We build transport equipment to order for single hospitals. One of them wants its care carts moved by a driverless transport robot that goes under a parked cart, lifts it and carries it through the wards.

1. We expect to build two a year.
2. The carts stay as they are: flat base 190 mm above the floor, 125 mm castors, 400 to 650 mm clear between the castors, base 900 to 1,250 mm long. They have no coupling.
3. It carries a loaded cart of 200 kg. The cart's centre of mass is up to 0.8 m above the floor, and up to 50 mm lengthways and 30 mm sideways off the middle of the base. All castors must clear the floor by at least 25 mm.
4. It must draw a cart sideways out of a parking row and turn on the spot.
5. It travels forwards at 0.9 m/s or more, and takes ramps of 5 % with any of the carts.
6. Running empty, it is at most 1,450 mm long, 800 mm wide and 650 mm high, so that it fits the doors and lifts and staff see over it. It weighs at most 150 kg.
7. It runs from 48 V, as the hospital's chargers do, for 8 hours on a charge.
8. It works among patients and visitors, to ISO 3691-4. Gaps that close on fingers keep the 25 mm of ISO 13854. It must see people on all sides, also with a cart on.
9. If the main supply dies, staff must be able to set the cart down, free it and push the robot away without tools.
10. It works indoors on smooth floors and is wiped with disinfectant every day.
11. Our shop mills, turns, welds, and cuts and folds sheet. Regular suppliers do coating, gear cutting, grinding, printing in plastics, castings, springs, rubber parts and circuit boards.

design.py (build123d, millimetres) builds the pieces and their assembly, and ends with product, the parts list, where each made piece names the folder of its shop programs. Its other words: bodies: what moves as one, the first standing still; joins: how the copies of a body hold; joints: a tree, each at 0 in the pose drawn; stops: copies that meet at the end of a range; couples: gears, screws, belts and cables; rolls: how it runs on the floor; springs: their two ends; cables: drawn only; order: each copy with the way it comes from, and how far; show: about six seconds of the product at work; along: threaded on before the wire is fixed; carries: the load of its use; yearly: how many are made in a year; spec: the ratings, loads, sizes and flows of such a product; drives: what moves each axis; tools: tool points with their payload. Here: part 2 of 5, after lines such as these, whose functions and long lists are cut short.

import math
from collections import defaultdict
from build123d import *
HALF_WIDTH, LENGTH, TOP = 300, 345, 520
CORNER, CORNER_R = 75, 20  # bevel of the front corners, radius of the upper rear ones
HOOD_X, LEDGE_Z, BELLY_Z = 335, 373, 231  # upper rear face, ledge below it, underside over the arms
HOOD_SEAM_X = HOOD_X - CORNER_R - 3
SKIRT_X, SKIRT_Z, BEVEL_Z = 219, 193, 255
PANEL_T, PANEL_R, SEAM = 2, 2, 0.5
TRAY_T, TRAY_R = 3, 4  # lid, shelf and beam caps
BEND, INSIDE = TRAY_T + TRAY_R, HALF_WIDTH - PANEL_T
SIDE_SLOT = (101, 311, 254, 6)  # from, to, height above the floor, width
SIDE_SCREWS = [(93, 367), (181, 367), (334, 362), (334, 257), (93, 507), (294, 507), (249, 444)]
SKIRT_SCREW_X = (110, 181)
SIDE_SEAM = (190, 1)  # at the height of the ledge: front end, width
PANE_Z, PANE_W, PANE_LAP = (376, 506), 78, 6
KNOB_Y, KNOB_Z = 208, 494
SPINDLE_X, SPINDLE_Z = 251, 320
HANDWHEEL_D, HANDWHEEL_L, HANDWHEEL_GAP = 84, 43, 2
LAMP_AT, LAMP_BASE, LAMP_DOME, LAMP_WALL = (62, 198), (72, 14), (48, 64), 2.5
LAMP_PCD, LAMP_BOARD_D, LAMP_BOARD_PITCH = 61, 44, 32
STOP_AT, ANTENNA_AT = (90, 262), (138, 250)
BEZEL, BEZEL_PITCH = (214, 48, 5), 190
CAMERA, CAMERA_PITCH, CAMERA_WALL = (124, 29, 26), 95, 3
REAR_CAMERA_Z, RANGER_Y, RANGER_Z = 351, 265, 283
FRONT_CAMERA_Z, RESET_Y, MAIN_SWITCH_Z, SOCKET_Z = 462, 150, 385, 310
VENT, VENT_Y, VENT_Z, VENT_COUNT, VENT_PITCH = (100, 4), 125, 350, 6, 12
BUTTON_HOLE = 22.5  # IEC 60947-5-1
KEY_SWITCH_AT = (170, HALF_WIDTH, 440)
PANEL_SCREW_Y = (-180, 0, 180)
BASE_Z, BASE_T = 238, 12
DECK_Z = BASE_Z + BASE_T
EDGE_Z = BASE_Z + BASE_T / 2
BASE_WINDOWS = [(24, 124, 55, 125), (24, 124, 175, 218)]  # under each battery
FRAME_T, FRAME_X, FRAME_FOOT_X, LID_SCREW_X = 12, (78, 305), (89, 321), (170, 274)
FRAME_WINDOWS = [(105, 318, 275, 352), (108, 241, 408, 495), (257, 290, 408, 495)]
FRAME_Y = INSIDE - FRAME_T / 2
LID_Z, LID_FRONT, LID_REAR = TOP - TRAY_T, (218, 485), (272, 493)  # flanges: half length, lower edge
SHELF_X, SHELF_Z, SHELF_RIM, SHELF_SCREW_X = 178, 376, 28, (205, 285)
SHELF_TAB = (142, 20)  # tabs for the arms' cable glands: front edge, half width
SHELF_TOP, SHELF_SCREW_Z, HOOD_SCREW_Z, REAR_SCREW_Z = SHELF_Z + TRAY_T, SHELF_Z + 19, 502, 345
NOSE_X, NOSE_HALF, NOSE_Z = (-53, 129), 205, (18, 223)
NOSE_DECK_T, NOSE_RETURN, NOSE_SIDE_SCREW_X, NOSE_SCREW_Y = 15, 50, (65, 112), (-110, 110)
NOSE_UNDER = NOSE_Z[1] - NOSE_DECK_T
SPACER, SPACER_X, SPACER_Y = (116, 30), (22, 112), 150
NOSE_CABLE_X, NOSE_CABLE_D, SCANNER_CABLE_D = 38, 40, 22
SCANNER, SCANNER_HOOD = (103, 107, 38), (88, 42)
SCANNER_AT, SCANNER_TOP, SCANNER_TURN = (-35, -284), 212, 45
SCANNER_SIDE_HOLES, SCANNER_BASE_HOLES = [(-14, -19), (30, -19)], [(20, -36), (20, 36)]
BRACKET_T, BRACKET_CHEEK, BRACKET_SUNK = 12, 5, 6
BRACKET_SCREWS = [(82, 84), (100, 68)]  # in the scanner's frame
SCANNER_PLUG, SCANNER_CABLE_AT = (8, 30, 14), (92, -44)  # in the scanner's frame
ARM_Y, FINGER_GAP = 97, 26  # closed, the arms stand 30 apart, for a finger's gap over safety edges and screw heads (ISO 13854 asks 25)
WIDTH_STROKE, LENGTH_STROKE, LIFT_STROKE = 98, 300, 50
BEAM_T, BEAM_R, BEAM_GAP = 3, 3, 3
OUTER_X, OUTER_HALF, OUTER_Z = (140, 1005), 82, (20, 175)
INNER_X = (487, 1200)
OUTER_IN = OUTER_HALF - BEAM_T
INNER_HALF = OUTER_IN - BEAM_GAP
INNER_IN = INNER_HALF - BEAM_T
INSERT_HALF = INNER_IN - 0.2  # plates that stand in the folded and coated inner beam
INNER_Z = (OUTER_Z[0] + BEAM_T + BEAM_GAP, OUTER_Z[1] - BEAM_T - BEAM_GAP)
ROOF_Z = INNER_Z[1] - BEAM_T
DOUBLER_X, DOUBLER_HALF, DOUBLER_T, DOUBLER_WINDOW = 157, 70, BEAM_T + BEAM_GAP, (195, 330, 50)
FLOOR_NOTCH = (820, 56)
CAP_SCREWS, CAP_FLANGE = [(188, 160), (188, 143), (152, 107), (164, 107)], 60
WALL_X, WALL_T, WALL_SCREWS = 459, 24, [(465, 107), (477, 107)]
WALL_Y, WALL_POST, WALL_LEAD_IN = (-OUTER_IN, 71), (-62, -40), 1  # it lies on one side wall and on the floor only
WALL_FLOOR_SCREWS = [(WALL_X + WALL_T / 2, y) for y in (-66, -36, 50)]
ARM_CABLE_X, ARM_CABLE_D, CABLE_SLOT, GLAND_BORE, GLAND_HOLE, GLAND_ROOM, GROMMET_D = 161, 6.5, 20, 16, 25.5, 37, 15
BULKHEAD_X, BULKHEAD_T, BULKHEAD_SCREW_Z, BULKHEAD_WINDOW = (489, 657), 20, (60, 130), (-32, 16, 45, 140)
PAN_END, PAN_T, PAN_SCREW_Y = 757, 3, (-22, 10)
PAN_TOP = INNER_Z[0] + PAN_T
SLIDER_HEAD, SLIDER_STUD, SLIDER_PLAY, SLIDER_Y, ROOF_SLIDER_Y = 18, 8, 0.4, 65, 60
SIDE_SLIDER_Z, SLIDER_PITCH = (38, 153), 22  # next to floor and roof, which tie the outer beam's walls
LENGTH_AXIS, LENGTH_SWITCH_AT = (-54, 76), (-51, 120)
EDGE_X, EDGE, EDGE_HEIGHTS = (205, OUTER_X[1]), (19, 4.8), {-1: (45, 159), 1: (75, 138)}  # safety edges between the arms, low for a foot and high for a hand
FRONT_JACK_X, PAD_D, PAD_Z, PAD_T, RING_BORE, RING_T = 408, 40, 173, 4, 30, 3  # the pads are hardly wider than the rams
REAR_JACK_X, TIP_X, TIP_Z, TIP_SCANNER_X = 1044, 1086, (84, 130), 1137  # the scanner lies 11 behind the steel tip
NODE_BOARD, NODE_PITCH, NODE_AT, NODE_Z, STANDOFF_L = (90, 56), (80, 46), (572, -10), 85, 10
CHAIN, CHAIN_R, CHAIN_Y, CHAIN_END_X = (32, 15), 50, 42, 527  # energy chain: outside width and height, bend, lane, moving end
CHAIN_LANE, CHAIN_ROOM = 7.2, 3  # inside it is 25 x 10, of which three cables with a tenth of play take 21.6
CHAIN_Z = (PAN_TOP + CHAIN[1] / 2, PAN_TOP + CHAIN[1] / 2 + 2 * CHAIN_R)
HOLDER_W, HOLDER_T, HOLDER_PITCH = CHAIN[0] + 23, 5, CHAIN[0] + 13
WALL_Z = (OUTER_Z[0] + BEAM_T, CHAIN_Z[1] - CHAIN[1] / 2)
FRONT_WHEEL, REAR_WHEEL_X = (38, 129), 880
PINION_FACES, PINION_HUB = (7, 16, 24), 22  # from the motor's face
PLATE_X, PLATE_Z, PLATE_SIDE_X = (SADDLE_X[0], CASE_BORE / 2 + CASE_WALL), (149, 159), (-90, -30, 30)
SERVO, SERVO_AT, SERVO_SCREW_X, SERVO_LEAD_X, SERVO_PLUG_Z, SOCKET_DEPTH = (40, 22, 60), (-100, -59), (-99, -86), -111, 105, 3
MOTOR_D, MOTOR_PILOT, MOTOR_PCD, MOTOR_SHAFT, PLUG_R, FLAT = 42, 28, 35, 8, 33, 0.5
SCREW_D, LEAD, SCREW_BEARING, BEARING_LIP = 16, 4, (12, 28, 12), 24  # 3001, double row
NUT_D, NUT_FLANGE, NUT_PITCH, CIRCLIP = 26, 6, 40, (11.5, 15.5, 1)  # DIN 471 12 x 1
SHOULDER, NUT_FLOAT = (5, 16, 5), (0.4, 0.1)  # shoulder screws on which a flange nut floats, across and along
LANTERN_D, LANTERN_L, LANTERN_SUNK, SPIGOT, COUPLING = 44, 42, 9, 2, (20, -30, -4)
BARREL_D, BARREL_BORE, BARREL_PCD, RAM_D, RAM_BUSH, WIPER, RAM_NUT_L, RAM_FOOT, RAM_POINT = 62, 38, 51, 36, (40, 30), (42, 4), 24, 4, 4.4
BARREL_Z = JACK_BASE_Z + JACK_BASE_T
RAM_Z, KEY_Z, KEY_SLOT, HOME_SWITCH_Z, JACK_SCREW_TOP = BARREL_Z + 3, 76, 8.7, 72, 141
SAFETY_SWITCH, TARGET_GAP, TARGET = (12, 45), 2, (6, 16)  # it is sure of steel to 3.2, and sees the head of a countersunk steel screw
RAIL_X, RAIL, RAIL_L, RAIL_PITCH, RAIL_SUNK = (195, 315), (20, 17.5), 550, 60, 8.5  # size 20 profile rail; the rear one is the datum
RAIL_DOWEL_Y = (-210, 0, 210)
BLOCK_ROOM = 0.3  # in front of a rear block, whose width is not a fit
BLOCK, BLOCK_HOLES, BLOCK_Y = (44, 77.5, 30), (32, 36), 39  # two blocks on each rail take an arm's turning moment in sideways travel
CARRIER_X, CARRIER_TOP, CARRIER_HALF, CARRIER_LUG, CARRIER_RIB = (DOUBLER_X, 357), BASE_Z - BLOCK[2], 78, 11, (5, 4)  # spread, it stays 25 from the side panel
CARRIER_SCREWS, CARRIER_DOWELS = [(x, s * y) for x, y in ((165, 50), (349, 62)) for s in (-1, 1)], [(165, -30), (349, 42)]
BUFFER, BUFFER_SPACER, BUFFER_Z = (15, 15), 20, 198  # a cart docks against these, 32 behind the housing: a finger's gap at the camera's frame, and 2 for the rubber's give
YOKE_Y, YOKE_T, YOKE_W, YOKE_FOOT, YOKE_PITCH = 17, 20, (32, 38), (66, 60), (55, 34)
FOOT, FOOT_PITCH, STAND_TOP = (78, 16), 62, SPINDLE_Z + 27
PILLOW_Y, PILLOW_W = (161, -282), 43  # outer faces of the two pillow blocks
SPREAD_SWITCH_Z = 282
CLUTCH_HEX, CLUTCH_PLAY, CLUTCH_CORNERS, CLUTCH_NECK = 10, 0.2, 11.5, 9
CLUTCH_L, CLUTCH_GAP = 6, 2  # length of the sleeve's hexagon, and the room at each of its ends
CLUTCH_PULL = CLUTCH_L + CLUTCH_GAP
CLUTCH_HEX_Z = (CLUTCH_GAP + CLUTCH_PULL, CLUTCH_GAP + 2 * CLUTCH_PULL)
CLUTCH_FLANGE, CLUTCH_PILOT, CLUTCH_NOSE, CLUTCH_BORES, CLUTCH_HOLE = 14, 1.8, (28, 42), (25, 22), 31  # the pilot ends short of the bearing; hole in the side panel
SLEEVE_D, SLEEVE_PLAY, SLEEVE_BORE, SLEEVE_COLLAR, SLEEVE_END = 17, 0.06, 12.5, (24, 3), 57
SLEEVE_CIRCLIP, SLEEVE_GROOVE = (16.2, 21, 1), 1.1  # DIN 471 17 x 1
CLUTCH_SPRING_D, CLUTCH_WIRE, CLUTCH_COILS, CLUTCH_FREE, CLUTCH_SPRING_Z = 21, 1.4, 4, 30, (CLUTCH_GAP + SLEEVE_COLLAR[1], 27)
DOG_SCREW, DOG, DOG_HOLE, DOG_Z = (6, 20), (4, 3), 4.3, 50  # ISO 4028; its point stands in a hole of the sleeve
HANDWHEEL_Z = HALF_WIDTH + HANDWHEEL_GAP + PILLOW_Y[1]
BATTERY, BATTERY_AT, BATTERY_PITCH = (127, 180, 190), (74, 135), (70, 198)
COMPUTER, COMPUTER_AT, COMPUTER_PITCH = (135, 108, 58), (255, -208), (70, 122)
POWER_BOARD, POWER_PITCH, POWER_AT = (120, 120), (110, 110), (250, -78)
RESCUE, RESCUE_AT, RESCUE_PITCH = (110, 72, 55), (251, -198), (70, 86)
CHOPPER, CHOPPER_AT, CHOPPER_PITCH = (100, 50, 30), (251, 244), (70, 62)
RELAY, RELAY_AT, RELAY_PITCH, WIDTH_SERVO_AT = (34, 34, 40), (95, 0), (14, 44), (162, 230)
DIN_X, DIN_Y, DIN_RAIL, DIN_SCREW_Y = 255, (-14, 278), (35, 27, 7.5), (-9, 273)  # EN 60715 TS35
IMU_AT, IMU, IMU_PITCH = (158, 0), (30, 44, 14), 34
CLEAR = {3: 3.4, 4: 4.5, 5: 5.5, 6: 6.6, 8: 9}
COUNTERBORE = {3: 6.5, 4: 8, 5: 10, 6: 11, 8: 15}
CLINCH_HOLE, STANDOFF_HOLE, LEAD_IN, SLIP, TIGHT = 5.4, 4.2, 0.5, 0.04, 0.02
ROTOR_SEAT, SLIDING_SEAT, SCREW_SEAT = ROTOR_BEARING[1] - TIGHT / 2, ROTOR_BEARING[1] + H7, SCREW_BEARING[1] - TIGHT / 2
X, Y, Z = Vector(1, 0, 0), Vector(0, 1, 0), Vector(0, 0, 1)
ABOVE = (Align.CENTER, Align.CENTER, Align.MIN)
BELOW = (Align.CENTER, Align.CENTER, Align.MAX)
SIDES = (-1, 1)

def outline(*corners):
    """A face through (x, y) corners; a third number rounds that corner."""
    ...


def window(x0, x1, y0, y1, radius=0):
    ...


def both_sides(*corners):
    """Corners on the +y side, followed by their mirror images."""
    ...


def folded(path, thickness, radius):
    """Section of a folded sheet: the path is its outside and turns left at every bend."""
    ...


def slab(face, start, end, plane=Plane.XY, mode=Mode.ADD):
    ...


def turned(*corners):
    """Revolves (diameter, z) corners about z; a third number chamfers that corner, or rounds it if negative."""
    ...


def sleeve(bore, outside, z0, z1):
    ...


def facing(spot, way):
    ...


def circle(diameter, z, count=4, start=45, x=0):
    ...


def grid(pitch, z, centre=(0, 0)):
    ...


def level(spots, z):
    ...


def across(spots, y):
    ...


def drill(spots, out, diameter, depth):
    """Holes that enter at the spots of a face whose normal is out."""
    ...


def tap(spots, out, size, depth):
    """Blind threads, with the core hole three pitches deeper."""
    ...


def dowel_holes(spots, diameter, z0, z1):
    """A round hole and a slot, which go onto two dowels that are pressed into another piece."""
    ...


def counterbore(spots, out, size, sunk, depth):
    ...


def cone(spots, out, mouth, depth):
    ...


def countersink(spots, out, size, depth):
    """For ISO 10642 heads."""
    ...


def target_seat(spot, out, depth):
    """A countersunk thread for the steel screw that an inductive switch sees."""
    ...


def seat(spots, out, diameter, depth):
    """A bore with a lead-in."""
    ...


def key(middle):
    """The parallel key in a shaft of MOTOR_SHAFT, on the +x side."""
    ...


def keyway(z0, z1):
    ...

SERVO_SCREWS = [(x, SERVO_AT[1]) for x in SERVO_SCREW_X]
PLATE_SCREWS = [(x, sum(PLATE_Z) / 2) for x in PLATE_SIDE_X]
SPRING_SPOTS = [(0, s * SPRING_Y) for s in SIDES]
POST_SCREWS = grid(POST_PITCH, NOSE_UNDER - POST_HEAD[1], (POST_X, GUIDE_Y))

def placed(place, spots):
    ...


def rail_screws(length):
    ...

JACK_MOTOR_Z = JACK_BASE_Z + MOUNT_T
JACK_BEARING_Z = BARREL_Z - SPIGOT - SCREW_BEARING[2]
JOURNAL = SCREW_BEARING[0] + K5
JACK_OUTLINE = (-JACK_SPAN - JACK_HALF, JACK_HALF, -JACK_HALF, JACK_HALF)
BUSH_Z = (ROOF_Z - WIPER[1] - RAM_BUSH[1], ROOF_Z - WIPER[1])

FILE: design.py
def make_jack_ram():
    outside, foot, room = RAM_D - 0.06, RAM_Z + RAM_FOOT, JACK_SCREW_TOP + 4
    with BuildPart() as ram:
        turned((NUT_D, foot, LEAD_IN), (outside, foot, 1), (outside, PAD_Z, LEAD_IN), (0, PAD_Z), (0, room + RAM_POINT), (NUT_D - 2, room), (NUT_D, room))
        tap([(0, 0, PAD_Z)], Z, 6, 14)
        drill([(outside / 2, 0, KEY_Z)], X, 5, outside / 2)
    return ram.part


def make_ram_wiper():
    with BuildPart() as wiper:
        turned((RAM_D + 2, BUSH_Z[1]), (WIPER[0], BUSH_Z[1], 0.3), (WIPER[0], ROOF_Z), (RAM_D - 0.3, ROOF_Z), (RAM_D - 0.3, ROOF_Z - 1))
    return wiper.part


def make_lift_pad():
    """Neither its metal nor its ring overhangs the ram far enough to catch a finger."""
    with BuildPart() as pad:
        turned((0, PAD_Z), (PAD_D, PAD_Z, 1), (PAD_D, PAD_Z + PAD_T), (RING_BORE - 0.4, PAD_Z + PAD_T), (RING_BORE - 0.4, PAD_Z + PAD_T + 2, LEAD_IN), (0, PAD_Z + PAD_T + 2))
        countersink([(0, 0, PAD_Z + PAD_T + 2)], Z, 6, PAD_T + 2)
    return pad.part


def make_pad_ring():
    with BuildPart() as ring:
        with BuildSketch(Plane.XY.offset(PAD_Z + PAD_T)):
            Circle(PAD_D / 2)
            Circle(RING_BORE / 2, mode=Mode.SUBTRACT)
        extrude(amount=RING_T)
    return ring.part


def make_lift_screw():
    start, journal, shoulder = JACK_MOTOR_Z - PINION_FACES[2], JACK_MOTOR_Z - PINION_FACES[0], BARREL_Z - SPIGOT
    with BuildPart() as screw:
        turned((0, start), (MOTOR_SHAFT - SLIP / 2, start, LEAD_IN), (MOTOR_SHAFT - SLIP / 2, journal), (JOURNAL, journal, LEAD_IN), (JOURNAL, shoulder),
               (SCREW_D, shoulder), (SCREW_D, JACK_SCREW_TOP, 1), (0, JACK_SCREW_TOP))
        with Locations((0, 0, JACK_BEARING_Z)):
            Cylinder(SCREW_D / 2, CIRCLIP[2] + 0.1, align=BELOW, mode=Mode.SUBTRACT)
            Cylinder(CIRCLIP[0] / 2, CIRCLIP[2] + 0.1, align=BELOW)
        key(JACK_MOTOR_Z - PINION_FACES[1])
    return screw.part


def make_circlip(bore, outside, thickness):
    with BuildPart() as clip:
        sleeve(bore, outside, -thickness, 0)
        slab(window(0, outside, -1, 1), -thickness, 0, mode=Mode.SUBTRACT)
    return clip.part


def make_lift_nut():
    """Its flange carries the ram and runs in the barrel, as a second guide 44 or more under the bush's upper end."""
    flange, top = BARREL_BORE - 0.1, RAM_Z + RAM_NUT_L
    with BuildPart() as nut:
        turned((SCREW_D + 0.1, RAM_Z), (flange, RAM_Z, LEAD_IN), (flange, RAM_Z + RAM_FOOT, LEAD_IN), (NUT_D - SLIP, RAM_Z + RAM_FOOT), (NUT_D - SLIP, top, LEAD_IN), (SCREW_D + 0.1, top))
        drill([(NUT_D / 2, 0, KEY_Z)], X, 5.1, 2)
    return nut.part


def make_proximity_switch(diameter, length):
    with BuildPart() as switch:
        turned((0, 0), (diameter, 0, LEAD_IN), (diameter, length, LEAD_IN), (0, length))
    return switch.part


# Length and width drives; z runs from the motor toward the screw, from the face that carries the lantern

def thrust_seat(spot, out):
    """Bearing seat and screw holes for a lantern, in a wall WALL_T thick."""
    place = Plane(spot, z_dir=out)
    seat([spot], out, SCREW_SEAT, SPIGOT + SCREW_BEARING[2])
    drill([spot], out, BEARING_LIP, WALL_T)
    counterbore([place.from_local_coords(p) for p in circle(MOTOR_PCD, -WALL_T)], -out, 4, LANTERN_SUNK, WALL_T)


def nut_seat(spot, out, thickness):
    """Bore and holes in which a flange nut floats on its shoulder screws, and so follows its lead screw; out points to the flange."""
    screws = [Vector(spot) - out * thickness + Z * s * NUT_PITCH / 2 for s in SIDES]
    seat([spot], out, NUT_D + 1, thickness)
    drill(screws, -out, SHOULDER[0] + 2 * NUT_FLOAT[0], thickness)
    drill(screws, -out, COUNTERBORE[5], thickness - SHOULDER[1] + NUT_FLOAT[1])


def make_lantern():
    pilot = SCREW_BEARING[1] - SLIP
    with BuildPart() as lantern:
        turned((MOTOR_PILOT + SLIP, -LANTERN_L, LEAD_IN), (LANTERN_D, -LANTERN_L, LEAD_IN), (LANTERN_D, 0, LEAD_IN), (pilot, 0), (pilot, SPIGOT, 0.3), (BEARING_LIP, SPIGOT),
               (BEARING_LIP, 3 - LANTERN_L), (MOTOR_PILOT + SLIP, 3 - LANTERN_L))
        drill(circle(MOTOR_PCD, 0), Z, CLEAR[4], LANTERN_L)
        drill([(LANTERN_D / 2, 0, COUPLING[1] + 6)], X, 9, LANTERN_D / 2)  # for a hex key to the coupling's clamp screw
    return lantern.part


FIXED_HOLDER, MOVING_HOLDER = Pos(WALL_X + WALL_T / 2, CHAIN_Y, WALL_Z[1]), Pos(CHAIN_END_X + WALL_T / 2, CHAIN_Y, PAN_TOP)
HOLDER_SCREWS = [(0, s * HOLDER_PITCH / 2, 0) for s in SIDES]


def make_thrust_wall():
    """Goes down the outer beam with 8 to spare at its far side, until its post meets the doubler."""
    (near, far), (bottom, top), (left, right), post = WALL_Y, WALL_Z, WALL_POST, ROOF_Z + DOUBLER_T - 2
    with BuildPart() as wall:
        slab(outline((near, bottom, 5), (far, bottom, 3), (far, top, 2), (right, top, 6.5), (right, post, 3), (left, post, 3), (near, top, 10)), WALL_X, WALL_X + WALL_T, Plane.YZ)
        chamfer(wall.faces().sort_by(Axis.X)[0].edges(), WALL_LEAD_IN)
        slab(window(-26, far - 16, bottom + 20, top - 18, 8), WALL_X, WALL_X + WALL_T, Plane.YZ, Mode.SUBTRACT)
        thrust_seat((WALL_X, *LENGTH_AXIS), -X)
        drill([(WALL_X, *LENGTH_SWITCH_AT)], -X, SAFETY_SWITCH[0], WALL_T)
        tap(level(WALL_FLOOR_SCREWS, bottom), -Z, 4, 11)
        tap(across(WALL_SCREWS, near), -Y, 4, 11)
        tap(placed(FIXED_HOLDER, HOLDER_SCREWS), Z, 4, 9)
    return wall.part


def make_bulkhead():
    left, right, lintel, half = CHAIN_Y - CHAIN[0] / 2 - CHAIN_ROOM, CHAIN_Y + CHAIN[0] / 2 + CHAIN_ROOM, CHAIN_Z[1] + CHAIN[1] / 2 + 5, INSERT_HALF
    with BuildPart() as bulkhead:
        slab(outline((-half, PAN_TOP), (left, PAN_TOP), (left, lintel, 9), (right, lintel, 9), (right, PAN_TOP), (half, PAN_TOP), (half, ROOF_Z, 5), (-half, ROOF_Z, 5)),
             0, BULKHEAD_T, Plane.YZ)
        slab(window(*BULKHEAD_WINDOW, 9), 0, BULKHEAD_T, Plane.YZ, Mode.SUBTRACT)
        nut_seat((0, *LENGTH_AXIS), -X, BULKHEAD_T)
        tap([(BULKHEAD_T / 2, y, PAN_TOP) for y in PAN_SCREW_Y], -Z, 4, 9)
        tap([(BULKHEAD_T / 2, -half, z) for z in BULKHEAD_SCREW_Z], -Y, 4, 9)
        drill([(BULKHEAD_T / 2, half, z) for z in BULKHEAD_SCREW_Z], Y, 4, half - right)
        target_seat((0, *LENGTH_SWITCH_AT), -X, BULKHEAD_T)
    return bulkhead.part


def make_cable_holder():
    """Clamps an end link of the energy chain, to whose comb the cables are strapped."""
    (width, height), half = CHAIN, WALL_T / 2
    with BuildPart() as holder:
        slab(window(-half, half, -HOLDER_W / 2, HOLDER_W / 2, 3), 0, HOLDER_T)
        slab(window(-half, half, -width / 2 - 2, width / 2 + 2), 0, height + 3)
        slab(window(-half, half, -width / 2, width / 2), 0, height, mode=Mode.SUBTRACT)
        drill(level(HOLDER_SCREWS, HOLDER_T), Z, CLEAR[4], HOLDER_T)
    return holder.part


def make_slider():
    """Its head is faced to the gap measured between the two beams; the outer beam keeps the stud in its hole."""
    stud, height = SLIDER_STUD + 0.08, BEAM_GAP - SLIDER_PLAY / 2
    with BuildPart() as slider:
        turned((0, -2.8), (stud, -2.8, 0.3), (stud, 0), (SLIDER_HEAD, 0), (SLIDER_HEAD, height, 0.8), (0, height))
    return slider.part


YOKE_FOOT_SCREWS = grid(YOKE_PITCH, CARRIER_TOP + FOOT[1], (0, YOKE_FOOT[1] - 8 - YOKE_PITCH[1] / 2))


def make_width_yoke():
    """An upright on a long foot, which runs under the base plate; x counts from the spindle."""
    foot, (neck, head) = CARRIER_TOP + FOOT[1], YOKE_W
    half = [(YOKE_FOOT[0] / 2, CARRIER_TOP), (YOKE_FOOT[0] / 2, foot), (neck / 2, foot, 6.2), (head / 2, STAND_TOP, 8)]
    with BuildPart() as yoke:
        slab(outline(*half, *[(-c[0], *c[1:]) for c in reversed(half)]), -YOKE_FOOT[1], 0, Plane.XZ)
        slab(window(-head, head, foot, STAND_TOP), -YOKE_FOOT[1], -YOKE_T, Plane.XZ, Mode.SUBTRACT)
        drill(YOKE_FOOT_SCREWS, Z, CLEAR[6], FOOT[1])
        nut_seat((0, 0, SPINDLE_Z), -Y, YOKE_T)
        target_seat((0, YOKE_T, SPREAD_SWITCH_Z), Y, YOKE_T)
    return yoke.part


def make_pillow_block():
    """x counts from the spindle."""
    foot = DECK_Z + FOOT[1]
    half = [(FOOT[0] / 2, DECK_Z), (FOOT[0] / 2, foot, 2), (PILLOW_W / 2, foot, 4.2), (PILLOW_W / 2, STAND_TOP, 8)]
    with BuildPart() as block:
        slab(outline(*half, *[(-c[0], *c[1:]) for c in reversed(half)]), 0, WALL_T, Plane.XZ)
        drill([(s * FOOT_PITCH / 2, -WALL_T / 2, foot) for s in SIDES], Z, CLEAR[6], FOOT[1])
        thrust_seat((0, 0, SPINDLE_Z), Y)
        drill([(0, 0, SPREAD_SWITCH_Z)], Y, SAFETY_SWITCH[0], WALL_T)
    return block.part


BLOCK_SPOTS = [(x, s * BLOCK_Y) for x in RAIL_X for s in SIDES]
BLOCK_SCREWS = [p for spot in BLOCK_SPOTS for p in grid(BLOCK_HOLES, 0, spot)]
YOKE_SCREWS = [(SPINDLE_X + p.X, s * (ARM_Y - YOKE_Y - p.Y), CARRIER_TOP) for p in YOKE_FOOT_SCREWS for s in SIDES]
BLOCK_SUNK, CARRIER_BACK = 23, RAIL_X[1] + BLOCK[0] / 2 + CARRIER_RIB[0]
BUFFER_SPOTS = [(CARRIER_BACK, s * BLOCK_Y, BUFFER_Z) for s in SIDES]


def make_arm_carrier():
    """The rear blocks lie between two ribs, against the rear one; the front ones are screwed tight once they run on their rail."""
    bottom, half, rib, datum = OUTER_Z[1], CARRIER_HALF, CARRIER_TOP + CARRIER_RIB[1], RAIL_X[1] + BLOCK[0] / 2
    with BuildPart() as carrier:
        slab(window(*CARRIER_X, -half, half, 8), bottom, bottom + CARRIER_LUG)
        slab(window(RAIL_X[0] - BLOCK[0] / 2, CARRIER_BACK, -half, half), bottom, CARRIER_TOP)
        slab(window(2 * RAIL_X[1] - CARRIER_BACK, CARRIER_BACK, -half, half), CARRIER_TOP, rib)
        slab(window(datum - BLOCK[0] - BLOCK_ROOM, datum, -half, half), CARRIER_TOP, rib, mode=Mode.SUBTRACT)
        for x, width in ((RAIL_X[0], 18), (SPINDLE_X, 40), (RAIL_X[1], 18)):
            slab(window(x - width / 2, x + width / 2, 12 - half, half - 12, 8.5), bottom, rib, mode=Mode.SUBTRACT)
        drill([(ARM_CABLE_X, 0, rib)], Z, GLAND_ROOM, rib - bottom)
        counterbore(level(BLOCK_SCREWS, bottom), -Z, 5, BLOCK_SUNK, CARRIER_TOP - bottom)
        drill(level(CARRIER_SCREWS, bottom), -Z, CLEAR[6], CARRIER_LUG)
        drill(level(CARRIER_DOWELS, bottom), -Z, 8 - TIGHT, CARRIER_LUG)
        tap(YOKE_SCREWS, Z, 6, 16)
        tap(BUFFER_SPOTS, X, 4, 12)
    return carrier.part


def make_buffer():
    (diameter, height), stud = BUFFER, BUFFER_SPACER + 10
    with BuildPart() as buffer:
        turned((0, -stud), (4, -stud, LEAD_IN), (4, 0), (diameter, 0), (diameter, height, -2), (0, height))
    return buffer.part


def make_handwheel():
    """It covers the clutch housing's nose, and seats on the sleeve's circlip."""
    recess, floor, end = CLUTCH_NOSE[0] + 2, CLUTCH_NOSE[1] + SLEEVE_CIRCLIP[2] - HANDWHEEL_Z, SLEEVE_END + 1 - HANDWHEEL_Z
    mouth = (HANDWHEEL_D / 2, 0, DOG_Z - HANDWHEEL_Z)
    with BuildPart() as wheel:
        turned((recess, 0, LEAD_IN), (HANDWHEEL_D, 0, 1), (HANDWHEEL_D, HANDWHEEL_L, -4), (0, HANDWHEEL_L), (0, end), (SLEEVE_D, end), (SLEEVE_D, floor, LEAD_IN), (recess, floor))
        drill([mouth], X, DOG_SCREW[0], HANDWHEEL_D / 2)
        drill([mouth], X, CLEAR[DOG_SCREW[0]], 18)
    return wheel.part


def make_clutch_housing():
    """Bolted to the near pillow block as the lantern is to the far one. The step between its bores ends the pull."""
    pilot, (nose, end), (room, pocket) = SCREW_BEARING[1] - SLIP, CLUTCH_NOSE, CLUTCH_BORES
    step, floor = CLUTCH_SPRING_Z[0] + CLUTCH_PULL, CLUTCH_SPRING_Z[1]
    with BuildPart() as housing:
        turned((room, -CLUTCH_PILOT, 0.3), (pilot, -CLUTCH_PILOT, 0.3), (pilot, 0), (LANTERN_D, 0, LEAD_IN), (LANTERN_D, CLUTCH_FLANGE, LEAD_IN), (nose, CLUTCH_FLANGE),
               (nose, end, LEAD_IN), (SLEEVE_D, end), (SLEEVE_D, floor, LEAD_IN), (pocket, floor), (pocket, step), (room, step))
        drill(circle(MOTOR_PCD, 0), -Z, 4, CLUTCH_FLANGE)
    return housing.part


def make_clutch_sleeve():
    """At rest its hexagon lies round the width screw's neck, and the screw's hexagon turns free in its bore."""
    journal, flats, (collar, thickness), web = SLEEVE_D - SLEEVE_PLAY, CLUTCH_HEX + CLUTCH_PLAY, SLEEVE_COLLAR, CLUTCH_GAP + CLUTCH_L
    groove = CLUTCH_NOSE[1] + SLEEVE_CIRCLIP[2]
    with BuildPart() as clutch:
        turned((0, CLUTCH_GAP), (collar, CLUTCH_GAP, LEAD_IN), (collar, CLUTCH_GAP + thickness), (journal, CLUTCH_GAP + thickness),
               (journal, groove - SLEEVE_GROOVE), (SLEEVE_CIRCLIP[0], groove - SLEEVE_GROOVE), (SLEEVE_CIRCLIP[0], groove), (journal, groove),
               (journal, SLEEVE_END, LEAD_IN), (SLEEVE_BORE, SLEEVE_END), (SLEEVE_BORE, web), (flats - 1, web - 0.6), (0, web - 0.6))
        cone([(0, 0, CLUTCH_GAP)], -Z, SLEEVE_BORE, 2)
        with BuildSketch(Plane.XY.offset(CLUTCH_GAP)):
            RegularPolygon(flats / 2, 6, major_radius=False)
        extrude(amount=CLUTCH_L, mode=Mode.SUBTRACT)
        drill([(SLEEVE_D / 2, 0, DOG_Z)], X, DOG_HOLE, SLEEVE_D / 2)
    return clutch.part


def make_clutch_spring():
    with BuildPart() as spring:
        sleeve(CLUTCH_SPRING_D - 2 * CLUTCH_WIRE, CLUTCH_SPRING_D, 0, CLUTCH_SPRING_Z[1] - CLUTCH_SPRING_Z[0])
    return spring.part


def screw_end():
    """The machined drive end of a lead screw: coupling seat, lock nut thread and bearing journal."""
    shoulder = SPIGOT + SCREW_BEARING[2]
    return (0, -16), (MOTOR_SHAFT - SLIP / 2, -16, LEAD_IN), (MOTOR_SHAFT - SLIP / 2, COUPLING[2]), (SCREW_BEARING[0], COUPLING[2], LEAD_IN), (SCREW_BEARING[0], SPIGOT), (JOURNAL, SPIGOT), (JOURNAL, shoulder), (SCREW_D, shoulder)


LENGTH_SCREW_END = WALL_T + NUT_FLANGE + BULKHEAD_T + LENGTH_STROKE


def make_length_screw():
    with BuildPart() as screw:
        turned(*screw_end(), (SCREW_D, LENGTH_SCREW_END, LEAD_IN), (0, LENGTH_SCREW_END))
        drill([(0, 0, LENGTH_SCREW_END)], Z, 6, 14)
    return screw.part


def make_width_screw():
    """Its near end is a neck and a hexagon, inside the handwheel's clutch."""
    seat_end = PILLOW_Y[0] - PILLOW_Y[1]
    shoulder, (start, end) = seat_end - SPIGOT - SCREW_BEARING[2], (seat_end + z for z in CLUTCH_HEX_Z)
    with BuildPart() as screw:
        turned(*screw_end(), (SCREW_D, shoulder), (JOURNAL, shoulder), (JOURNAL, seat_end, LEAD_IN), (CLUTCH_NECK, seat_end), (CLUTCH_NECK, start),
               (CLUTCH_CORNERS, start, 1), (CLUTCH_CORNERS, end, 1), (0, end))
        with BuildSketch(Plane.XY.offset(start)):
            Circle(SCREW_D / 2)
            RegularPolygon(CLUTCH_HEX / 2, 6, major_radius=False, mode=Mode.SUBTRACT)
        extrude(amount=end - start, mode=Mode.SUBTRACT)
    return screw.part


def make_flange_nut():
    with BuildPart() as nut:
        with BuildSketch():
            Circle(NUT_D / 2 + 0.5)
            SlotCenterToCenter(NUT_PITCH, 12, rotation=90)
        extrude(amount=-NUT_FLANGE)
        turned((0, 0), (NUT_D, 0), (NUT_D, YOKE_T, LEAD_IN), (0, YOKE_T))
        drill([(0, 0, YOKE_T)], Z, SCREW_D + 0.1, YOKE_T + NUT_FLANGE)
        drill(circle(NUT_PITCH, 0, 2, 90), Z, 4, NUT_FLANGE)
    return nut.part


def make_shoulder_screw():
    diameter, length, thread = SHOULDER
    with BuildPart() as screw:
        turned((0, -thread), (4, -thread, LEAD_IN), (4, 0), (diameter, 0), (diameter, length), (9, length), (9, length + 3.5, 0.4), (0, length + 3.5))
        with BuildSketch(Plane.XY.offset(length + 3.5)):
            RegularPolygon(1.25, 6, major_radius=False)
        extrude(amount=-2, mode=Mode.SUBTRACT)
    return screw.part


def make_coupling():
    outside, start, end = COUPLING
    with BuildPart() as coupling:
        turned((MOTOR_SHAFT - SLIP / 2, start), (outside, start, LEAD_IN), (outside, end, LEAD_IN), (MOTOR_SHAFT - SLIP / 2, end))
        slab(window(0, outside, -0.5, 0.5), start, end, mode=Mode.SUBTRACT)
        keyway(start, end)
    return coupling.part


def make_round_nut(thread, outside, height):
    with BuildPart() as nut:
        turned((thread, 0), (outside - 5, 0), (outside, 1), (outside, height), (thread, height))
        with PolarLocations(outside / 2, 4):
            Box(3, 3, height, align=ABOVE, mode=Mode.SUBTRACT)
    return nut.part


def make_stop_washer():
    with BuildPart() as washer:
        sleeve(CLEAR[6], 22, 0, 2)
    return washer.part


def rail_section(play):
    half, height = RAIL[0] / 2 + play, RAIL[1] + play
    side = [(half, 0), (half, -6.5 - play), (half - 2.5, -9 - play), (half - 2.5, -11 + play), (half, -13.5 + play), (half, -height)]
    return outline(*side, *[(-x, z) for x, z in reversed(side)])


def make_profile_rail(length):
    with BuildPart() as rail:
        slab(rail_section(0), -length / 2, length / 2, Plane.XZ)
        counterbore(level(rail_screws(length), -RAIL[1]), -Z, 5, RAIL_SUNK, RAIL[1])
    return rail.part


def make_runner_block():
    width, length, height = BLOCK
    with BuildPart() as block:
        slab(window(-width / 2, width / 2, -height, -4.6, 1), -length / 2, length / 2, Plane.XZ)
        slab(rail_section(0.04), -length / 2, length / 2, Plane.XZ, Mode.SUBTRACT)
        drill(grid(BLOCK_HOLES, -height), -Z, 5, 9)
    return block.part

# Beams

def channel(half, heights, ends):
    slab(folded([(half, heights[0]), (half, heights[1]), (-half, heights[1]), (-half, heights[0])], BEAM_T, BEAM_R), *ends, Plane.YZ)


def make_outer_beam():
    top = OUTER_Z[1]
    with BuildPart() as beam:
        channel(OUTER_HALF, OUTER_Z, OUTER_X)
        drill([(FRONT_JACK_X, 0, top)], Z, BARREL_D + 4, BEAM_T)  # open over the barrel's screws
        drill([(REAR_JACK_X, 0, top)], Z, PAD_D + 2 * FINGER_GAP, BEAM_T)  # the rear pad stops a finger's gap short of the roof
        drill([(ARM_CABLE_X, 0, top)], Z, GLAND_HOLE, BEAM_T)
        drill(level(CARRIER_SCREWS, top), Z, CLEAR[6], BEAM_T)
        drill(level(CARRIER_DOWELS, top), Z, CLEAR[8], BEAM_T)
        drill(across(CAP_SCREWS, OUTER_HALF), Y, CLEAR[4], 2 * OUTER_HALF)
        drill(across(WALL_SCREWS, -OUTER_HALF), -Y, CLEAR[4], BEAM_T)
    return beam.part


def make_beam_floor():
    start, end, (notch, half) = OUTER_X[0] + CAP_FLANGE + 1, OUTER_X[1], FLOOR_NOTCH
    with BuildPart() as floor:
        slab(outline(*both_sides((start, OUTER_IN), (end, OUTER_IN), (end, half, 3), (notch, half, 20))), OUTER_Z[0], OUTER_Z[0] + BEAM_T)
        with BuildSketch(Plane((FRONT_JACK_X, 0, OUTER_Z[0]))):  # the jack goes in here
            add(window(*JACK_OUTLINE, 9))
            offset(amount=1)
        extrude(amount=BEAM_T, mode=Mode.SUBTRACT)
        countersink(level(WALL_FLOOR_SCREWS, OUTER_Z[0]), -Z, 4, BEAM_T)
    return floor.part


def make_beam_doubler():
    top, (start, end, half) = ROOF_Z + DOUBLER_T, DOUBLER_WINDOW
    with BuildPart() as doubler:
        slab(window(DOUBLER_X, WALL_X, -DOUBLER_HALF, DOUBLER_HALF, 6), ROOF_Z, top)
        slab(window(start, end, -half, half, 15), ROOF_Z, top, mode=Mode.SUBTRACT)
        drill([(ARM_CABLE_X, 0, top)], Z, GLAND_ROOM, DOUBLER_T)
        drill([(FRONT_JACK_X, 0, top)], Z, RAM_D + 1, DOUBLER_T)
        countersink(circle(BARREL_PCD, top, x=FRONT_JACK_X), Z, 5, DOUBLER_T)
        drill(level(CARRIER_SCREWS, top), Z, 6, DOUBLER_T)
        dowel_holes(CARRIER_DOWELS, 8, ROOF_Z, top)
    return doubler.part


def make_safety_edge(ends):
    width, height = EDGE
    with BuildPart() as edge:
        slab(outline((0, -width / 2), (height, -width / 2, 3), (height, width / 2, 3), (0, width / 2)), *ends, Plane.YZ)
    return edge.part


CAP_BOARD = Location(Plane((OUTER_X[0], 0, NODE_Z), x_dir=Y, z_dir=X))
ROOF_BOARD = Location(Plane((*NODE_AT, INNER_Z[1]), x_dir=-X, z_dir=-Z))


def make_beam_cap():
    """Closes the beam's front end and the floor behind it; it drops out downward with its board."""
    start, end, sill, half = OUTER_X[0], OUTER_X[0] + CAP_FLANGE, OUTER_Z[0] + BEND + 2, OUTER_IN - BEND - 2
    with BuildPart() as cap:
        slab(folded([(end, OUTER_IN), (start, OUTER_IN), (start, -OUTER_IN), (end, -OUTER_IN)], TRAY_T, TRAY_R), sill, ROOF_Z + 2)
        slab(folded([(start, sill), (start, OUTER_Z[0]), (end, OUTER_Z[0])], TRAY_T, TRAY_R), -half, half, Plane.XZ)
        drill(across(CAP_SCREWS, OUTER_IN), Y, CLINCH_HOLE, 2 * OUTER_IN)
        drill(placed(CAP_BOARD, grid(NODE_PITCH, 0)), -X, STANDOFF_HOLE, TRAY_T)
    return cap.part


SLIDER_X = [x + BULKHEAD_T / 2 for x in BULKHEAD_X]
# Three sliders share the side force at the outer beam's mouth: 980 N at the wheel's peak torque, for 85 MPa in its wall.
SIDE_SLIDERS = [*[(SLIDER_X[0], z) for z in SIDE_SLIDER_Z], *[(SLIDER_X[1] + k * SLIDER_PITCH, SIDE_SLIDER_Z[1]) for k in (-1, 0, 1)]]
ROOF_SLIDERS = [(x, s * ROOF_SLIDER_Y, INNER_Z[1]) for x in (SLIDER_X[0], SLIDER_X[1] + SLIDER_PITCH) for s in SIDES]
FLOOR_SLIDERS = [(x, s * SLIDER_Y, INNER_Z[0]) for x in SLIDER_X for s in SIDES]
PAN_SCREWS = [(x, y, INNER_Z[0]) for x in SLIDER_X for y in PAN_SCREW_Y]
INNER_SIDE_SCREWS = [(x, z) for x in SLIDER_X for z in BULKHEAD_SCREW_Z] + [(REAR_WHEEL_X + x, z) for x, z in PLATE_SCREWS]
TIP_SCANNER = Pos(TIP_SCANNER_X, 0, ROOF_Z) * Rot(Z=180)


def make_inner_beam():
    top, end = INNER_Z[1], INNER_X[1]
    with BuildPart() as beam:
        channel(INNER_HALF, INNER_Z, INNER_X)
        slab(window(TIP_X, end + 20, *TIP_Z, 8), -INNER_HALF, INNER_HALF, Plane.XZ, Mode.SUBTRACT)  # the tip scanner looks out here
        drill([(REAR_JACK_X, 0, top)], Z, RAM_D + 1, BEAM_T)
        drill([*circle(BARREL_PCD, top, x=REAR_JACK_X), *level(placed(TIP_SCANNER, SCANNER_BASE_HOLES), top)], Z, CLEAR[5], BEAM_T)
        drill(ROOF_SLIDERS, Z, SLIDER_STUD, BEAM_T)
        drill(placed(ROOF_BOARD, grid(NODE_PITCH, 0)), Z, STANDOFF_HOLE, BEAM_T)
        drill(across(SIDE_SLIDERS, INNER_HALF), Y, SLIDER_STUD, 2 * INNER_HALF)
        drill(across(INNER_SIDE_SCREWS, INNER_HALF), Y, CLEAR[4], 2 * INNER_HALF)
    return beam.part


def make_belly_pan():
    """Shuts the inner beam under its board, and carries the floor sliders and the energy chain."""
    with BuildPart() as pan:
        slab(window(INNER_X[0], PAN_END, -INSERT_HALF + 0.3, INSERT_HALF - 0.3, 3), INNER_Z[0], PAN_TOP)
        drill(FLOOR_SLIDERS, -Z, SLIDER_STUD, PAN_T)
        drill(PAN_SCREWS, -Z, CLEAR[4], PAN_T)
        drill(placed(MOVING_HOLDER, HOLDER_SCREWS), Z, CLINCH_HOLE, PAN_T)
    return pan.part


def make_tip_plate():
    with BuildPart() as plate:
        slab(folded([(INNER_X[1], INNER_Z[0]), (INNER_X[1], TIP_Z[0] - 2), (TIP_X, TIP_Z[0] - 2)], BEAM_T, BEAM_R), -INNER_IN, INNER_IN, Plane.XZ)
    return plate.part


# Nose box

NOSE_EDGE_Z = NOSE_UNDER + NOSE_DECK_T / 2
NOSE_IN = (NOSE_X[0] + PANEL_T, NOSE_X[1] - PANEL_T, NOSE_HALF - PANEL_T)
SPACER_SCREWS = [(x, s * SPACER_Y) for x in SPACER_X for s in SIDES]
FRONT_MODULES = {s: Pos(FRONT_WHEEL[0], s * FRONT_WHEEL[1], 0) * Rot(Z=s * 90) for s in SIDES}
FRONT_SCANNERS = {s: Pos(SCANNER_AT[0], -s * SCANNER_AT[1], SCANNER_TOP) * Rot(Z=-s * SCANNER_TURN) for s in SIDES}
BRACKET_SPOTS = {s: level(placed(FRONT_SCANNERS[s], [(u, -s * v) for u, v in BRACKET_SCREWS]), NOSE_Z[1]) for s in SIDES}


def make_nose_deck():
    (front, rear, half), top = NOSE_IN, NOSE_Z[1]
    with BuildPart() as deck:
        slab(window(front, rear, -half, half, 3), NOSE_UNDER, top)
        drill([(NOSE_CABLE_X, 0, top)], Z, NOSE_CABLE_D, NOSE_DECK_T)
        drill(level(SPACER_SCREWS, top), Z, CLEAR[8], NOSE_DECK_T)
        for side in SIDES:
            drill(placed(FRONT_MODULES[side], level(POST_SCREWS, top)), Z, 6, NOSE_DECK_T)
            drill(placed(FRONT_MODULES[side], level(SPRING_SPOTS, top)), Z, SLIDER_STUD, NOSE_DECK_T)
            drill(BRACKET_SPOTS[side], Z, 6, NOSE_DECK_T)
            tap([(x, side * half, NOSE_EDGE_Z) for x in NOSE_SIDE_SCREW_X], Y * side, 4, 10)
        tap([(front, y, NOSE_EDGE_Z) for y in NOSE_SCREW_Y], -X, 4, 10)
        tap([(rear, y, NOSE_EDGE_Z) for y in NOSE_SCREW_Y], X, 4, 10)
    return deck.part


def make_nose_spacer():
    with BuildPart() as spacer:
        with Locations((sum(SPACER_X) / 2, 0, NOSE_Z[1])):
            Box(*SPACER, BASE_Z - NOSE_Z[1], align=ABOVE)
        drill([(x, 0, BASE_Z) for x in SPACER_X], Z, CLEAR[8], BASE_Z - NOSE_Z[1])
    return spacer.part


def make_nose_skirt():
    front, rear = NOSE_X
    with BuildPart() as skirt:
        slab(folded(both_sides((rear, NOSE_HALF - NOSE_RETURN), (rear, NOSE_HALF), (front, NOSE_HALF)), PANEL_T, PANEL_R), *NOSE_Z)
        drill([(x, NOSE_HALF, NOSE_EDGE_Z) for x in NOSE_SIDE_SCREW_X], Y, CLEAR[4], 2 * NOSE_HALF)
        drill([(front, y, NOSE_EDGE_Z) for y in NOSE_SCREW_Y], -X, CLEAR[4], PANEL_T)
    return skirt.part


def make_nose_back():
    half = NOSE_HALF - NOSE_RETURN - SEAM
    with BuildPart() as back:
        slab(window(-half, half, *NOSE_Z, 2), NOSE_IN[1], NOSE_X[1], Plane.YZ)
        drill([(NOSE_X[1], y, NOSE_EDGE_Z) for y in NOSE_SCREW_Y], X, CLEAR[4], PANEL_T)
    return back.part


def make_near_scanner_bracket():
    """In the scanner's frame: two cheeks, and a tongue that lies on the nose deck. A foot of 800 N on the scanner's corner gives 70 MPa in the tongue, 74 x 12 at the deck's edge."""
    inside, under = SCANNER[1] / 2, NOSE_Z[1] - SCANNER_TOP
    half, top, bottom, front, start, end = inside + BRACKET_CHEEK, under + BRACKET_T, 3 - SCANNER[2], -32, 22, 46
    with BuildPart() as bracket:
        slab(outline((start, -half), (end, -half), (64, -40, 9), (64, -16, 9), (112, 32, 9), (112, 76, 9), (92, 96, 9), (71, 96, 9), (33, half, 9), (start, half)), under, top)
        for side in SIDES:
            slab(outline((front, bottom), (end, bottom), (end, under), (start, under), (start, -3), (front, -3)), side * inside, side * half, Plane.XZ)
        counterbore(level(BRACKET_SCREWS, top), Z, 6, BRACKET_SUNK, BRACKET_T)
        drill(across(SCANNER_SIDE_HOLES, half), Y, CLEAR[5], 2 * half)
    return bracket.part


def make_far_scanner_bracket():
    with BuildPart() as bracket:
        add(make_near_scanner_bracket())
        mirror(about=Plane.XZ, mode=Mode.REPLACE)
    return bracket.part


def make_scanner_housing():
    """Hangs from z = 0 and looks toward -x."""
    length, width, height = SCANNER
    with BuildPart() as housing:
        slab(window(-length / 2, length / 2, -width / 2, width / 2, 12), -height, 0)
        slab(window(-length, -length / 2 + 16, -width, width), -height, -4, mode=Mode.SUBTRACT)
        with Locations(((length + SCANNER_PLUG[0]) / 2, 0, -height / 2)):
            Box(*SCANNER_PLUG)  # swivel plug
        for side in SIDES:
            drill(across(SCANNER_SIDE_HOLES, side * width / 2), Y * side, 5, 9)
        drill(level(SCANNER_BASE_HOLES, 0), Z, 5, 9)
    return housing.part


def make_scanner_optics():
    (length, width, height), (hood, depth) = SCANNER, SCANNER_HOOD
    with BuildPart() as optics:
        slab(outline(*both_sides((-length / 2, width / 2, 12), (-length / 2 + 16, width / 2))), -height, -4)
        slab(window(-length / 2, length / 2, -width / 2, width / 2, 12), -height - 6, -height)
        turned((0, -height - 6), (hood - 12, -height - 6), (hood, 8 - height - depth), (hood + 4, 8 - height - depth), (hood + 4, -height - depth, -3), (0, -height - depth))
    return optics.part


# Housing frame

BATTERY_SCREWS = {s: grid(BATTERY_PITCH, DECK_Z, (BATTERY_AT[0], s * BATTERY_AT[1])) for s in SIDES}
PILLOW_SCREWS = [(SPINDLE_X + s * FOOT_PITCH / 2, y - math.copysign(WALL_T / 2, y)) for y in PILLOW_Y for s in SIDES]
FOOT_SCREWS = [(x, s * FRAME_Y) for x in FRAME_FOOT_X for s in SIDES]
IMU_SCREWS = [(IMU_AT[0], IMU_AT[1] + s * IMU_PITCH / 2) for s in SIDES]
RAIL_SCREWS = [(x, y) for x in RAIL_X for _, y, _ in rail_screws(RAIL_L)]
RAIL_DOWELS = [(RAIL_X[1] + RAIL[0] / 2 + 2, y) for y in RAIL_DOWEL_Y]
BOX_SCREWS = [*grid(RESCUE_PITCH, DECK_Z, RESCUE_AT), *grid(RELAY_PITCH, DECK_Z, RELAY_AT), *grid(CHOPPER_PITCH, DECK_Z, CHOPPER_AT)]
WIDTH_SERVO = Location(Plane((*WIDTH_SERVO_AT, DECK_Z), x_dir=Y, z_dir=-Z)) * Pos(-SERVO_AT[0], -SERVO_AT[1], -PLATE_Z[0])
SCANNER_WAYS = [p for s in SIDES for p in level(placed(FRONT_SCANNERS[s], [(SCANNER_CABLE_AT[0], -s * SCANNER_CABLE_AT[1])]), BASE_Z)]


def make_base_plate():
    rear = LENGTH - PANEL_T
    with BuildPart() as plate:
        slab(outline(*both_sides((PANEL_T, HALF_WIDTH - CORNER - 2, 6), (CORNER + 2, INSIDE, 6), (rear, INSIDE, 2))), BASE_Z, DECK_Z)
        for side in SIDES:
            slab(window(SPINDLE_X - FOOT[0] / 2 - 7, SPINDLE_X + FOOT[0] / 2 + 7, side * YOKE_Y, side * (YOKE_Y + YOKE_T + WIDTH_STROKE), 6.5), BASE_Z, DECK_Z, mode=Mode.SUBTRACT)
            with BuildSketch(Plane.XY.offset(BASE_Z)):  # the arm's cables travel here
                with Locations((ARM_CABLE_X, side * (ARM_Y + WIDTH_STROKE / 2))):
                    SlotCenterToCenter(WIDTH_STROKE, CABLE_SLOT, rotation=90)
            extrude(amount=BASE_T, mode=Mode.SUBTRACT)
            drill(BATTERY_SCREWS[side], Z, 6, BASE_T)
            drill([(CARRIER_SCREWS[0][0], side * (ARM_Y + CARRIER_SCREWS[0][1]), DECK_Z)], Z, 13, BASE_T)  # for a key to the carrier's inner screw
            for x0, x1, y0, y1 in BASE_WINDOWS:
                slab(window(x0, x1, side * y0, side * y1, 10), BASE_Z, DECK_Z, mode=Mode.SUBTRACT)
            tap([(x, side * INSIDE, EDGE_Z) for x in SKIRT_SCREW_X], Y * side, 4, 10)
        drill([(NOSE_CABLE_X, 0, DECK_Z)], Z, NOSE_CABLE_D, BASE_T)
        drill(SCANNER_WAYS, -Z, SCANNER_CABLE_D, BASE_T)
        drill(level(RAIL_SCREWS, DECK_Z), Z, 5, BASE_T)
        drill(level(RAIL_DOWELS, DECK_Z), Z, 4 - TIGHT, BASE_T)
        drill(level(SPACER_SCREWS, DECK_Z), Z, 8, BASE_T)
        drill(level(PILLOW_SCREWS, DECK_Z), Z, 6, BASE_T)
        drill([*level(IMU_SCREWS, DECK_Z), *BOX_SCREWS], Z, 4, BASE_T)
        drill(placed(WIDTH_SERVO, level(SERVO_SCREWS, PLATE_Z[0])), Z, CLEAR[4], BASE_T)
        drill(level(FOOT_SCREWS, DECK_Z), Z, CLEAR[5], BASE_T)
        tap([(PANEL_T, y, EDGE_Z) for y in PANEL_SCREW_Y], -X, 4, 10)
        tap([(rear, y, EDGE_Z) for y in PANEL_SCREW_Y], X, 4, 10)
    return plate.part


def make_side_frame():
    (front, back), rear, half = FRAME_X, LENGTH - PANEL_T, FRAME_T / 2
    vent, step = DECK_Z + 10, LEDGE_Z - PANEL_T - 1
    with BuildPart() as frame:
        slab(outline((front, DECK_Z), (SIDE_SLOT[0], DECK_Z), (SIDE_SLOT[0], vent, 6.5), (SIDE_SLOT[1], vent, 6.5), (SIDE_SLOT[1], DECK_Z), (rear, DECK_Z), (rear, step, 3),
                     (back, step, 6.5), (back, LID_Z, 3), (front, LID_Z, 3)), -half, half, Plane.XZ)
        for opening in FRAME_WINDOWS:
            slab(window(*opening, 12), -half, half, Plane.XZ, Mode.SUBTRACT)
        drill(across(SIDE_SCREWS, half), Y, 4, FRAME_T)
        drill([(x, half, SHELF_SCREW_Z) for x in SHELF_SCREW_X], Y, 4, FRAME_T)
        tap([(x, 0, DECK_Z) for x in FRAME_FOOT_X], -Z, 5, 15)
        tap([(x, 0, LID_Z) for x in LID_SCREW_X], Z, 4, 10)
        tap([(rear, 0, REAR_SCREW_Z)], X, 4, 10)
    return frame.part


POWER_PLACE = Pos(*POWER_AT, SHELF_Z)
SHELF_NUTS = [*grid(COMPUTER_PITCH, SHELF_Z, COMPUTER_AT), *[(DIN_X, y, SHELF_Z) for y in DIN_SCREW_Y]]
SHELF_GLANDS = [(ARM_CABLE_X, s * (ARM_Y + WIDTH_STROKE / 2), SHELF_TOP) for s in SIDES]


def make_shelf():
    half, rear, rim = INSIDE - FRAME_T, HOOD_X - PANEL_T, SHELF_Z + SHELF_RIM
    with BuildPart() as shelf:
        slab(folded([(-half, rim), (-half, SHELF_Z), (half, SHELF_Z), (half, rim)], TRAY_T, TRAY_R), SHELF_X, FRAME_X[1] - 8, Plane.YZ)
        slab(folded([(SHELF_X, SHELF_Z), (rear, SHELF_Z), (rear, rim)], TRAY_T, TRAY_R), -LID_REAR[0], LID_REAR[0], Plane.XZ)
        drill([(x, half, SHELF_SCREW_Z) for x in SHELF_SCREW_X], Y, CLEAR[4], 2 * half)
        for _, y, _ in SHELF_GLANDS:
            slab(window(SHELF_TAB[0], SHELF_X + 10, y - SHELF_TAB[1], y + SHELF_TAB[1], 6), SHELF_Z, SHELF_TOP)
        drill(SHELF_GLANDS, Z, GLAND_HOLE, TRAY_T)
        drill([(rear, y, SHELF_SCREW_Z) for y in PANEL_SCREW_Y], X, CLINCH_HOLE, TRAY_T)
        drill(SHELF_NUTS, -Z, CLINCH_HOLE, TRAY_T)
        drill(grid(POWER_PITCH, SHELF_TOP, POWER_AT), Z, STANDOFF_HOLE, TRAY_T)
    return shelf.part


# Housing covers

PANEL_SCREWS = [*SIDE_SCREWS, *[(x, EDGE_Z) for x in SKIRT_SCREW_X]]


def make_near_side_panel():
    start, end, height, width = SIDE_SLOT
    front, hood = CORNER + SEAM, HOOD_SEAM_X - SEAM
    with BuildPart() as panel:
        with BuildSketch(Plane.XZ.offset(INSIDE)):
            add(outline((front, SKIRT_Z, 2), (SKIRT_X, SKIRT_Z, 2), (SKIRT_X, BELLY_Z, 2), (LENGTH, BELLY_Z, 2), (LENGTH, LEDGE_Z, 2), (hood, LEDGE_Z), (hood, TOP), (front, TOP)))
            with Locations(((start + end) / 2, height)):
                SlotOverall(end - start, width, mode=Mode.SUBTRACT)
            add(window(SIDE_SEAM[0], hood, LEDGE_Z, LEDGE_Z + SIDE_SEAM[1]), mode=Mode.SUBTRACT)
            with Locations(*PANEL_SCREWS):
                Circle(CLEAR[4] / 2, mode=Mode.SUBTRACT)
            with Locations((SPINDLE_X, SPINDLE_Z)):
                Circle(CLUTCH_HOLE / 2, mode=Mode.SUBTRACT)
        extrude(amount=PANEL_T, dir=-Y)
    return panel.part


def make_far_side_panel():
    with BuildPart() as panel:
        add(make_near_side_panel())
        with Locations(facing((SPINDLE_X, -INSIDE, SPINDLE_Z), -Y)):
            Cylinder(CLUTCH_HOLE, PANEL_T, align=ABOVE)
        mirror(about=Plane.XZ, mode=Mode.REPLACE)
        drill([KEY_SWITCH_AT], Y, BUTTON_HOLE, PANEL_T)
    return panel.part


BEVELS = {s: Plane((CORNER / 2, s * (HALF_WIDTH - CORNER / 2), 0), x_dir=(-s, -1, 0), z_dir=(-1, s, 0)) for s in SIDES}
FRONT_BEZEL = Plane((0, 0, FRONT_CAMERA_Z), x_dir=-Y, z_dir=-X)
REAR_BEZEL = Plane((LENGTH, 0, REAR_CAMERA_Z), x_dir=Y, z_dir=X)
BEZEL_SCREWS = [(s * BEZEL_PITCH / 2, 0, 0) for s in SIDES]
HOLDER = (CAMERA[0] / 2 + CAMERA_WALL, CAMERA[1] / 2 + CAMERA_WALL)
FRONT_BUTTONS = [(0, -RESET_Y, FRONT_CAMERA_Z), (0, RESET_Y, FRONT_CAMERA_Z), (0, 0, MAIN_SWITCH_Z), (0, 0, SOCKET_Z)]


def camera_opening(plane, headroom):
    slab(window(-HOLDER[0] - SEAM, HOLDER[0] + SEAM, -HOLDER[1] - SEAM, HOLDER[1] + headroom, 1), -8, 0, plane, Mode.SUBTRACT)
    drill(placed(Location(plane), BEZEL_SCREWS), plane.z_dir, CLINCH_HOLE, PANEL_T)


def make_front_panel():
    half = HALF_WIDTH - CORNER
    with BuildPart() as panel:
        slab(folded(both_sides((CORNER - 1.5, HALF_WIDTH - 1.5), (0, half)), PANEL_T, PANEL_R), BASE_Z, TOP)
        for side in SIDES:
            slab(window(-1, CORNER, side * (half - 6), side * HALF_WIDTH), BASE_Z, BEVEL_Z, mode=Mode.SUBTRACT)
            slab(window(-PANE_W / 2, PANE_W / 2, *PANE_Z, 3), -PANEL_T, 0, BEVELS[side], Mode.SUBTRACT)
            with BuildSketch(Plane.YZ):
                with Locations((side * VENT_Y, VENT_Z)), GridLocations(0, VENT_PITCH, 1, VENT_COUNT):
                    SlotOverall(*VENT)
            extrude(amount=PANEL_T, mode=Mode.SUBTRACT)
        camera_opening(FRONT_BEZEL, SEAM)
        drill(FRONT_BUTTONS, -X, BUTTON_HOLE, PANEL_T)
        drill([*[(0, y, EDGE_Z) for y in PANEL_SCREW_Y], *[(0, s * KNOB_Y, KNOB_Z) for s in SIDES]], -X, CLEAR[4], PANEL_T)
    return panel.part


def make_corner_pane():
    half = PANE_W / 2 + PANE_LAP
    with BuildPart() as pane:
        slab(window(-half, half, PANE_Z[0] - PANE_LAP, PANE_Z[1] + PANE_LAP, 3), -2 * PANEL_T, -PANEL_T)
    return pane.part


REAR_SCREWS = [*[(LENGTH, y, EDGE_Z) for y in PANEL_SCREW_Y], *[(LENGTH, s * FRAME_Y, REAR_SCREW_Z) for s in SIDES]]
HOOD_SCREWS = [(HOOD_X, y, z) for y in PANEL_SCREW_Y for z in (SHELF_SCREW_Z, HOOD_SCREW_Z)]


def make_rear_panel():
    with BuildPart() as panel:
        slab(folded([(LENGTH, BELLY_Z), (LENGTH, LEDGE_Z), (HOOD_SEAM_X, LEDGE_Z)], PANEL_T, PANEL_R), -INSIDE + 0.3, INSIDE - 0.3, Plane.XZ)
        camera_opening(REAR_BEZEL, 20)
        drill([(LENGTH, s * RANGER_Y, RANGER_Z) for s in SIDES], X, BUTTON_HOLE, PANEL_T)
        drill(REAR_SCREWS, X, CLEAR[4], PANEL_T)
    return panel.part


def make_hood_panel():
    with BuildPart() as panel:
        slab(folded(both_sides((HOOD_SEAM_X, -HALF_WIDTH), (HOOD_X, -HALF_WIDTH)), PANEL_T, CORNER_R - PANEL_T), LEDGE_Z + SEAM, TOP)
        drill(HOOD_SCREWS, X, CLEAR[4], PANEL_T)
    return panel.part


LID_SCREWS = [(x, s * FRAME_Y, TOP) for x in LID_SCREW_X for s in SIDES]
LAMPS = {s: Pos(LAMP_AT[0], s * LAMP_AT[1], TOP) for s in SIDES}


def make_lid():
    front, rear, half = PANEL_T, HOOD_X - PANEL_T, INSIDE - 0.3
    start, end = front + BEND + 2, rear - BEND - 2
    with BuildPart() as lid:
        slab(outline(*both_sides((start, HALF_WIDTH - CORNER + start - 3.5), (CORNER + 1.2, half), (rear - 0.3, half, CORNER_R - PANEL_T),
                                 (rear - 0.3, LID_REAR[0] + TRAY_T), (end, LID_REAR[0] + TRAY_T))), LID_Z, TOP)
        slab(folded([(start, TOP), (front, TOP), (front, LID_FRONT[1])], TRAY_T, TRAY_R), -LID_FRONT[0], LID_FRONT[0], Plane.XZ)
        slab(folded([(rear, LID_REAR[1]), (rear, TOP), (end, TOP)], TRAY_T, TRAY_R), -LID_REAR[0], LID_REAR[0], Plane.XZ)
        drill(LID_SCREWS, Z, CLEAR[4], TRAY_T)
        drill([(rear, y, HOOD_SCREW_Z) for y in PANEL_SCREW_Y], X, CLINCH_HOLE, TRAY_T)
        for side in SIDES:
            drill([(front, side * KNOB_Y, KNOB_Z)], -X, CLINCH_HOLE, TRAY_T)
            drill([(x, side * y, TOP) for x, y in (STOP_AT, ANTENNA_AT)], Z, BUTTON_HOLE, TRAY_T)
            drill(placed(LAMPS[side], circle(LAMP_PCD, 0, 3, 0)), Z, CLEAR[3], TRAY_T)
            drill(placed(LAMPS[side], circle(LAMP_BOARD_PITCH, 0, 2, 90)), Z, STANDOFF_HOLE, TRAY_T)
            drill([LAMPS[side].position], Z, GROMMET_D, TRAY_T)
    return lid.part


def bezel():
    """Frame with a pocket for a depth camera; z = 0 is the panel's outside."""
    (length, height, proud), back = BEZEL, BEZEL[2] - 1 - CAMERA[2]
    slab(window(-length / 2, length / 2, -height / 2, height / 2 + 1, 4), 0, proud)
    slab(window(-HOLDER[0], HOLDER[0], -HOLDER[1], HOLDER[1], 3), back - CAMERA_WALL, 0)
    slab(window(-CAMERA[0] / 2 - 0.4, CAMERA[0] / 2 + 0.4, -CAMERA[1] / 2 - 0.4, CAMERA[1] / 2 + 0.4, 3), back, proud, mode=Mode.SUBTRACT)
    drill(circle(CAMERA_PITCH, back, 2, 0), Z, CLEAR[4], CAMERA_WALL)
    drill([(0, 0, back)], Z, 16, CAMERA_WALL)
    counterbore(level(BEZEL_SCREWS, proud), Z, 4, 2, proud)


def make_front_bezel():
    with BuildPart() as frame:
        bezel()
    return frame.part
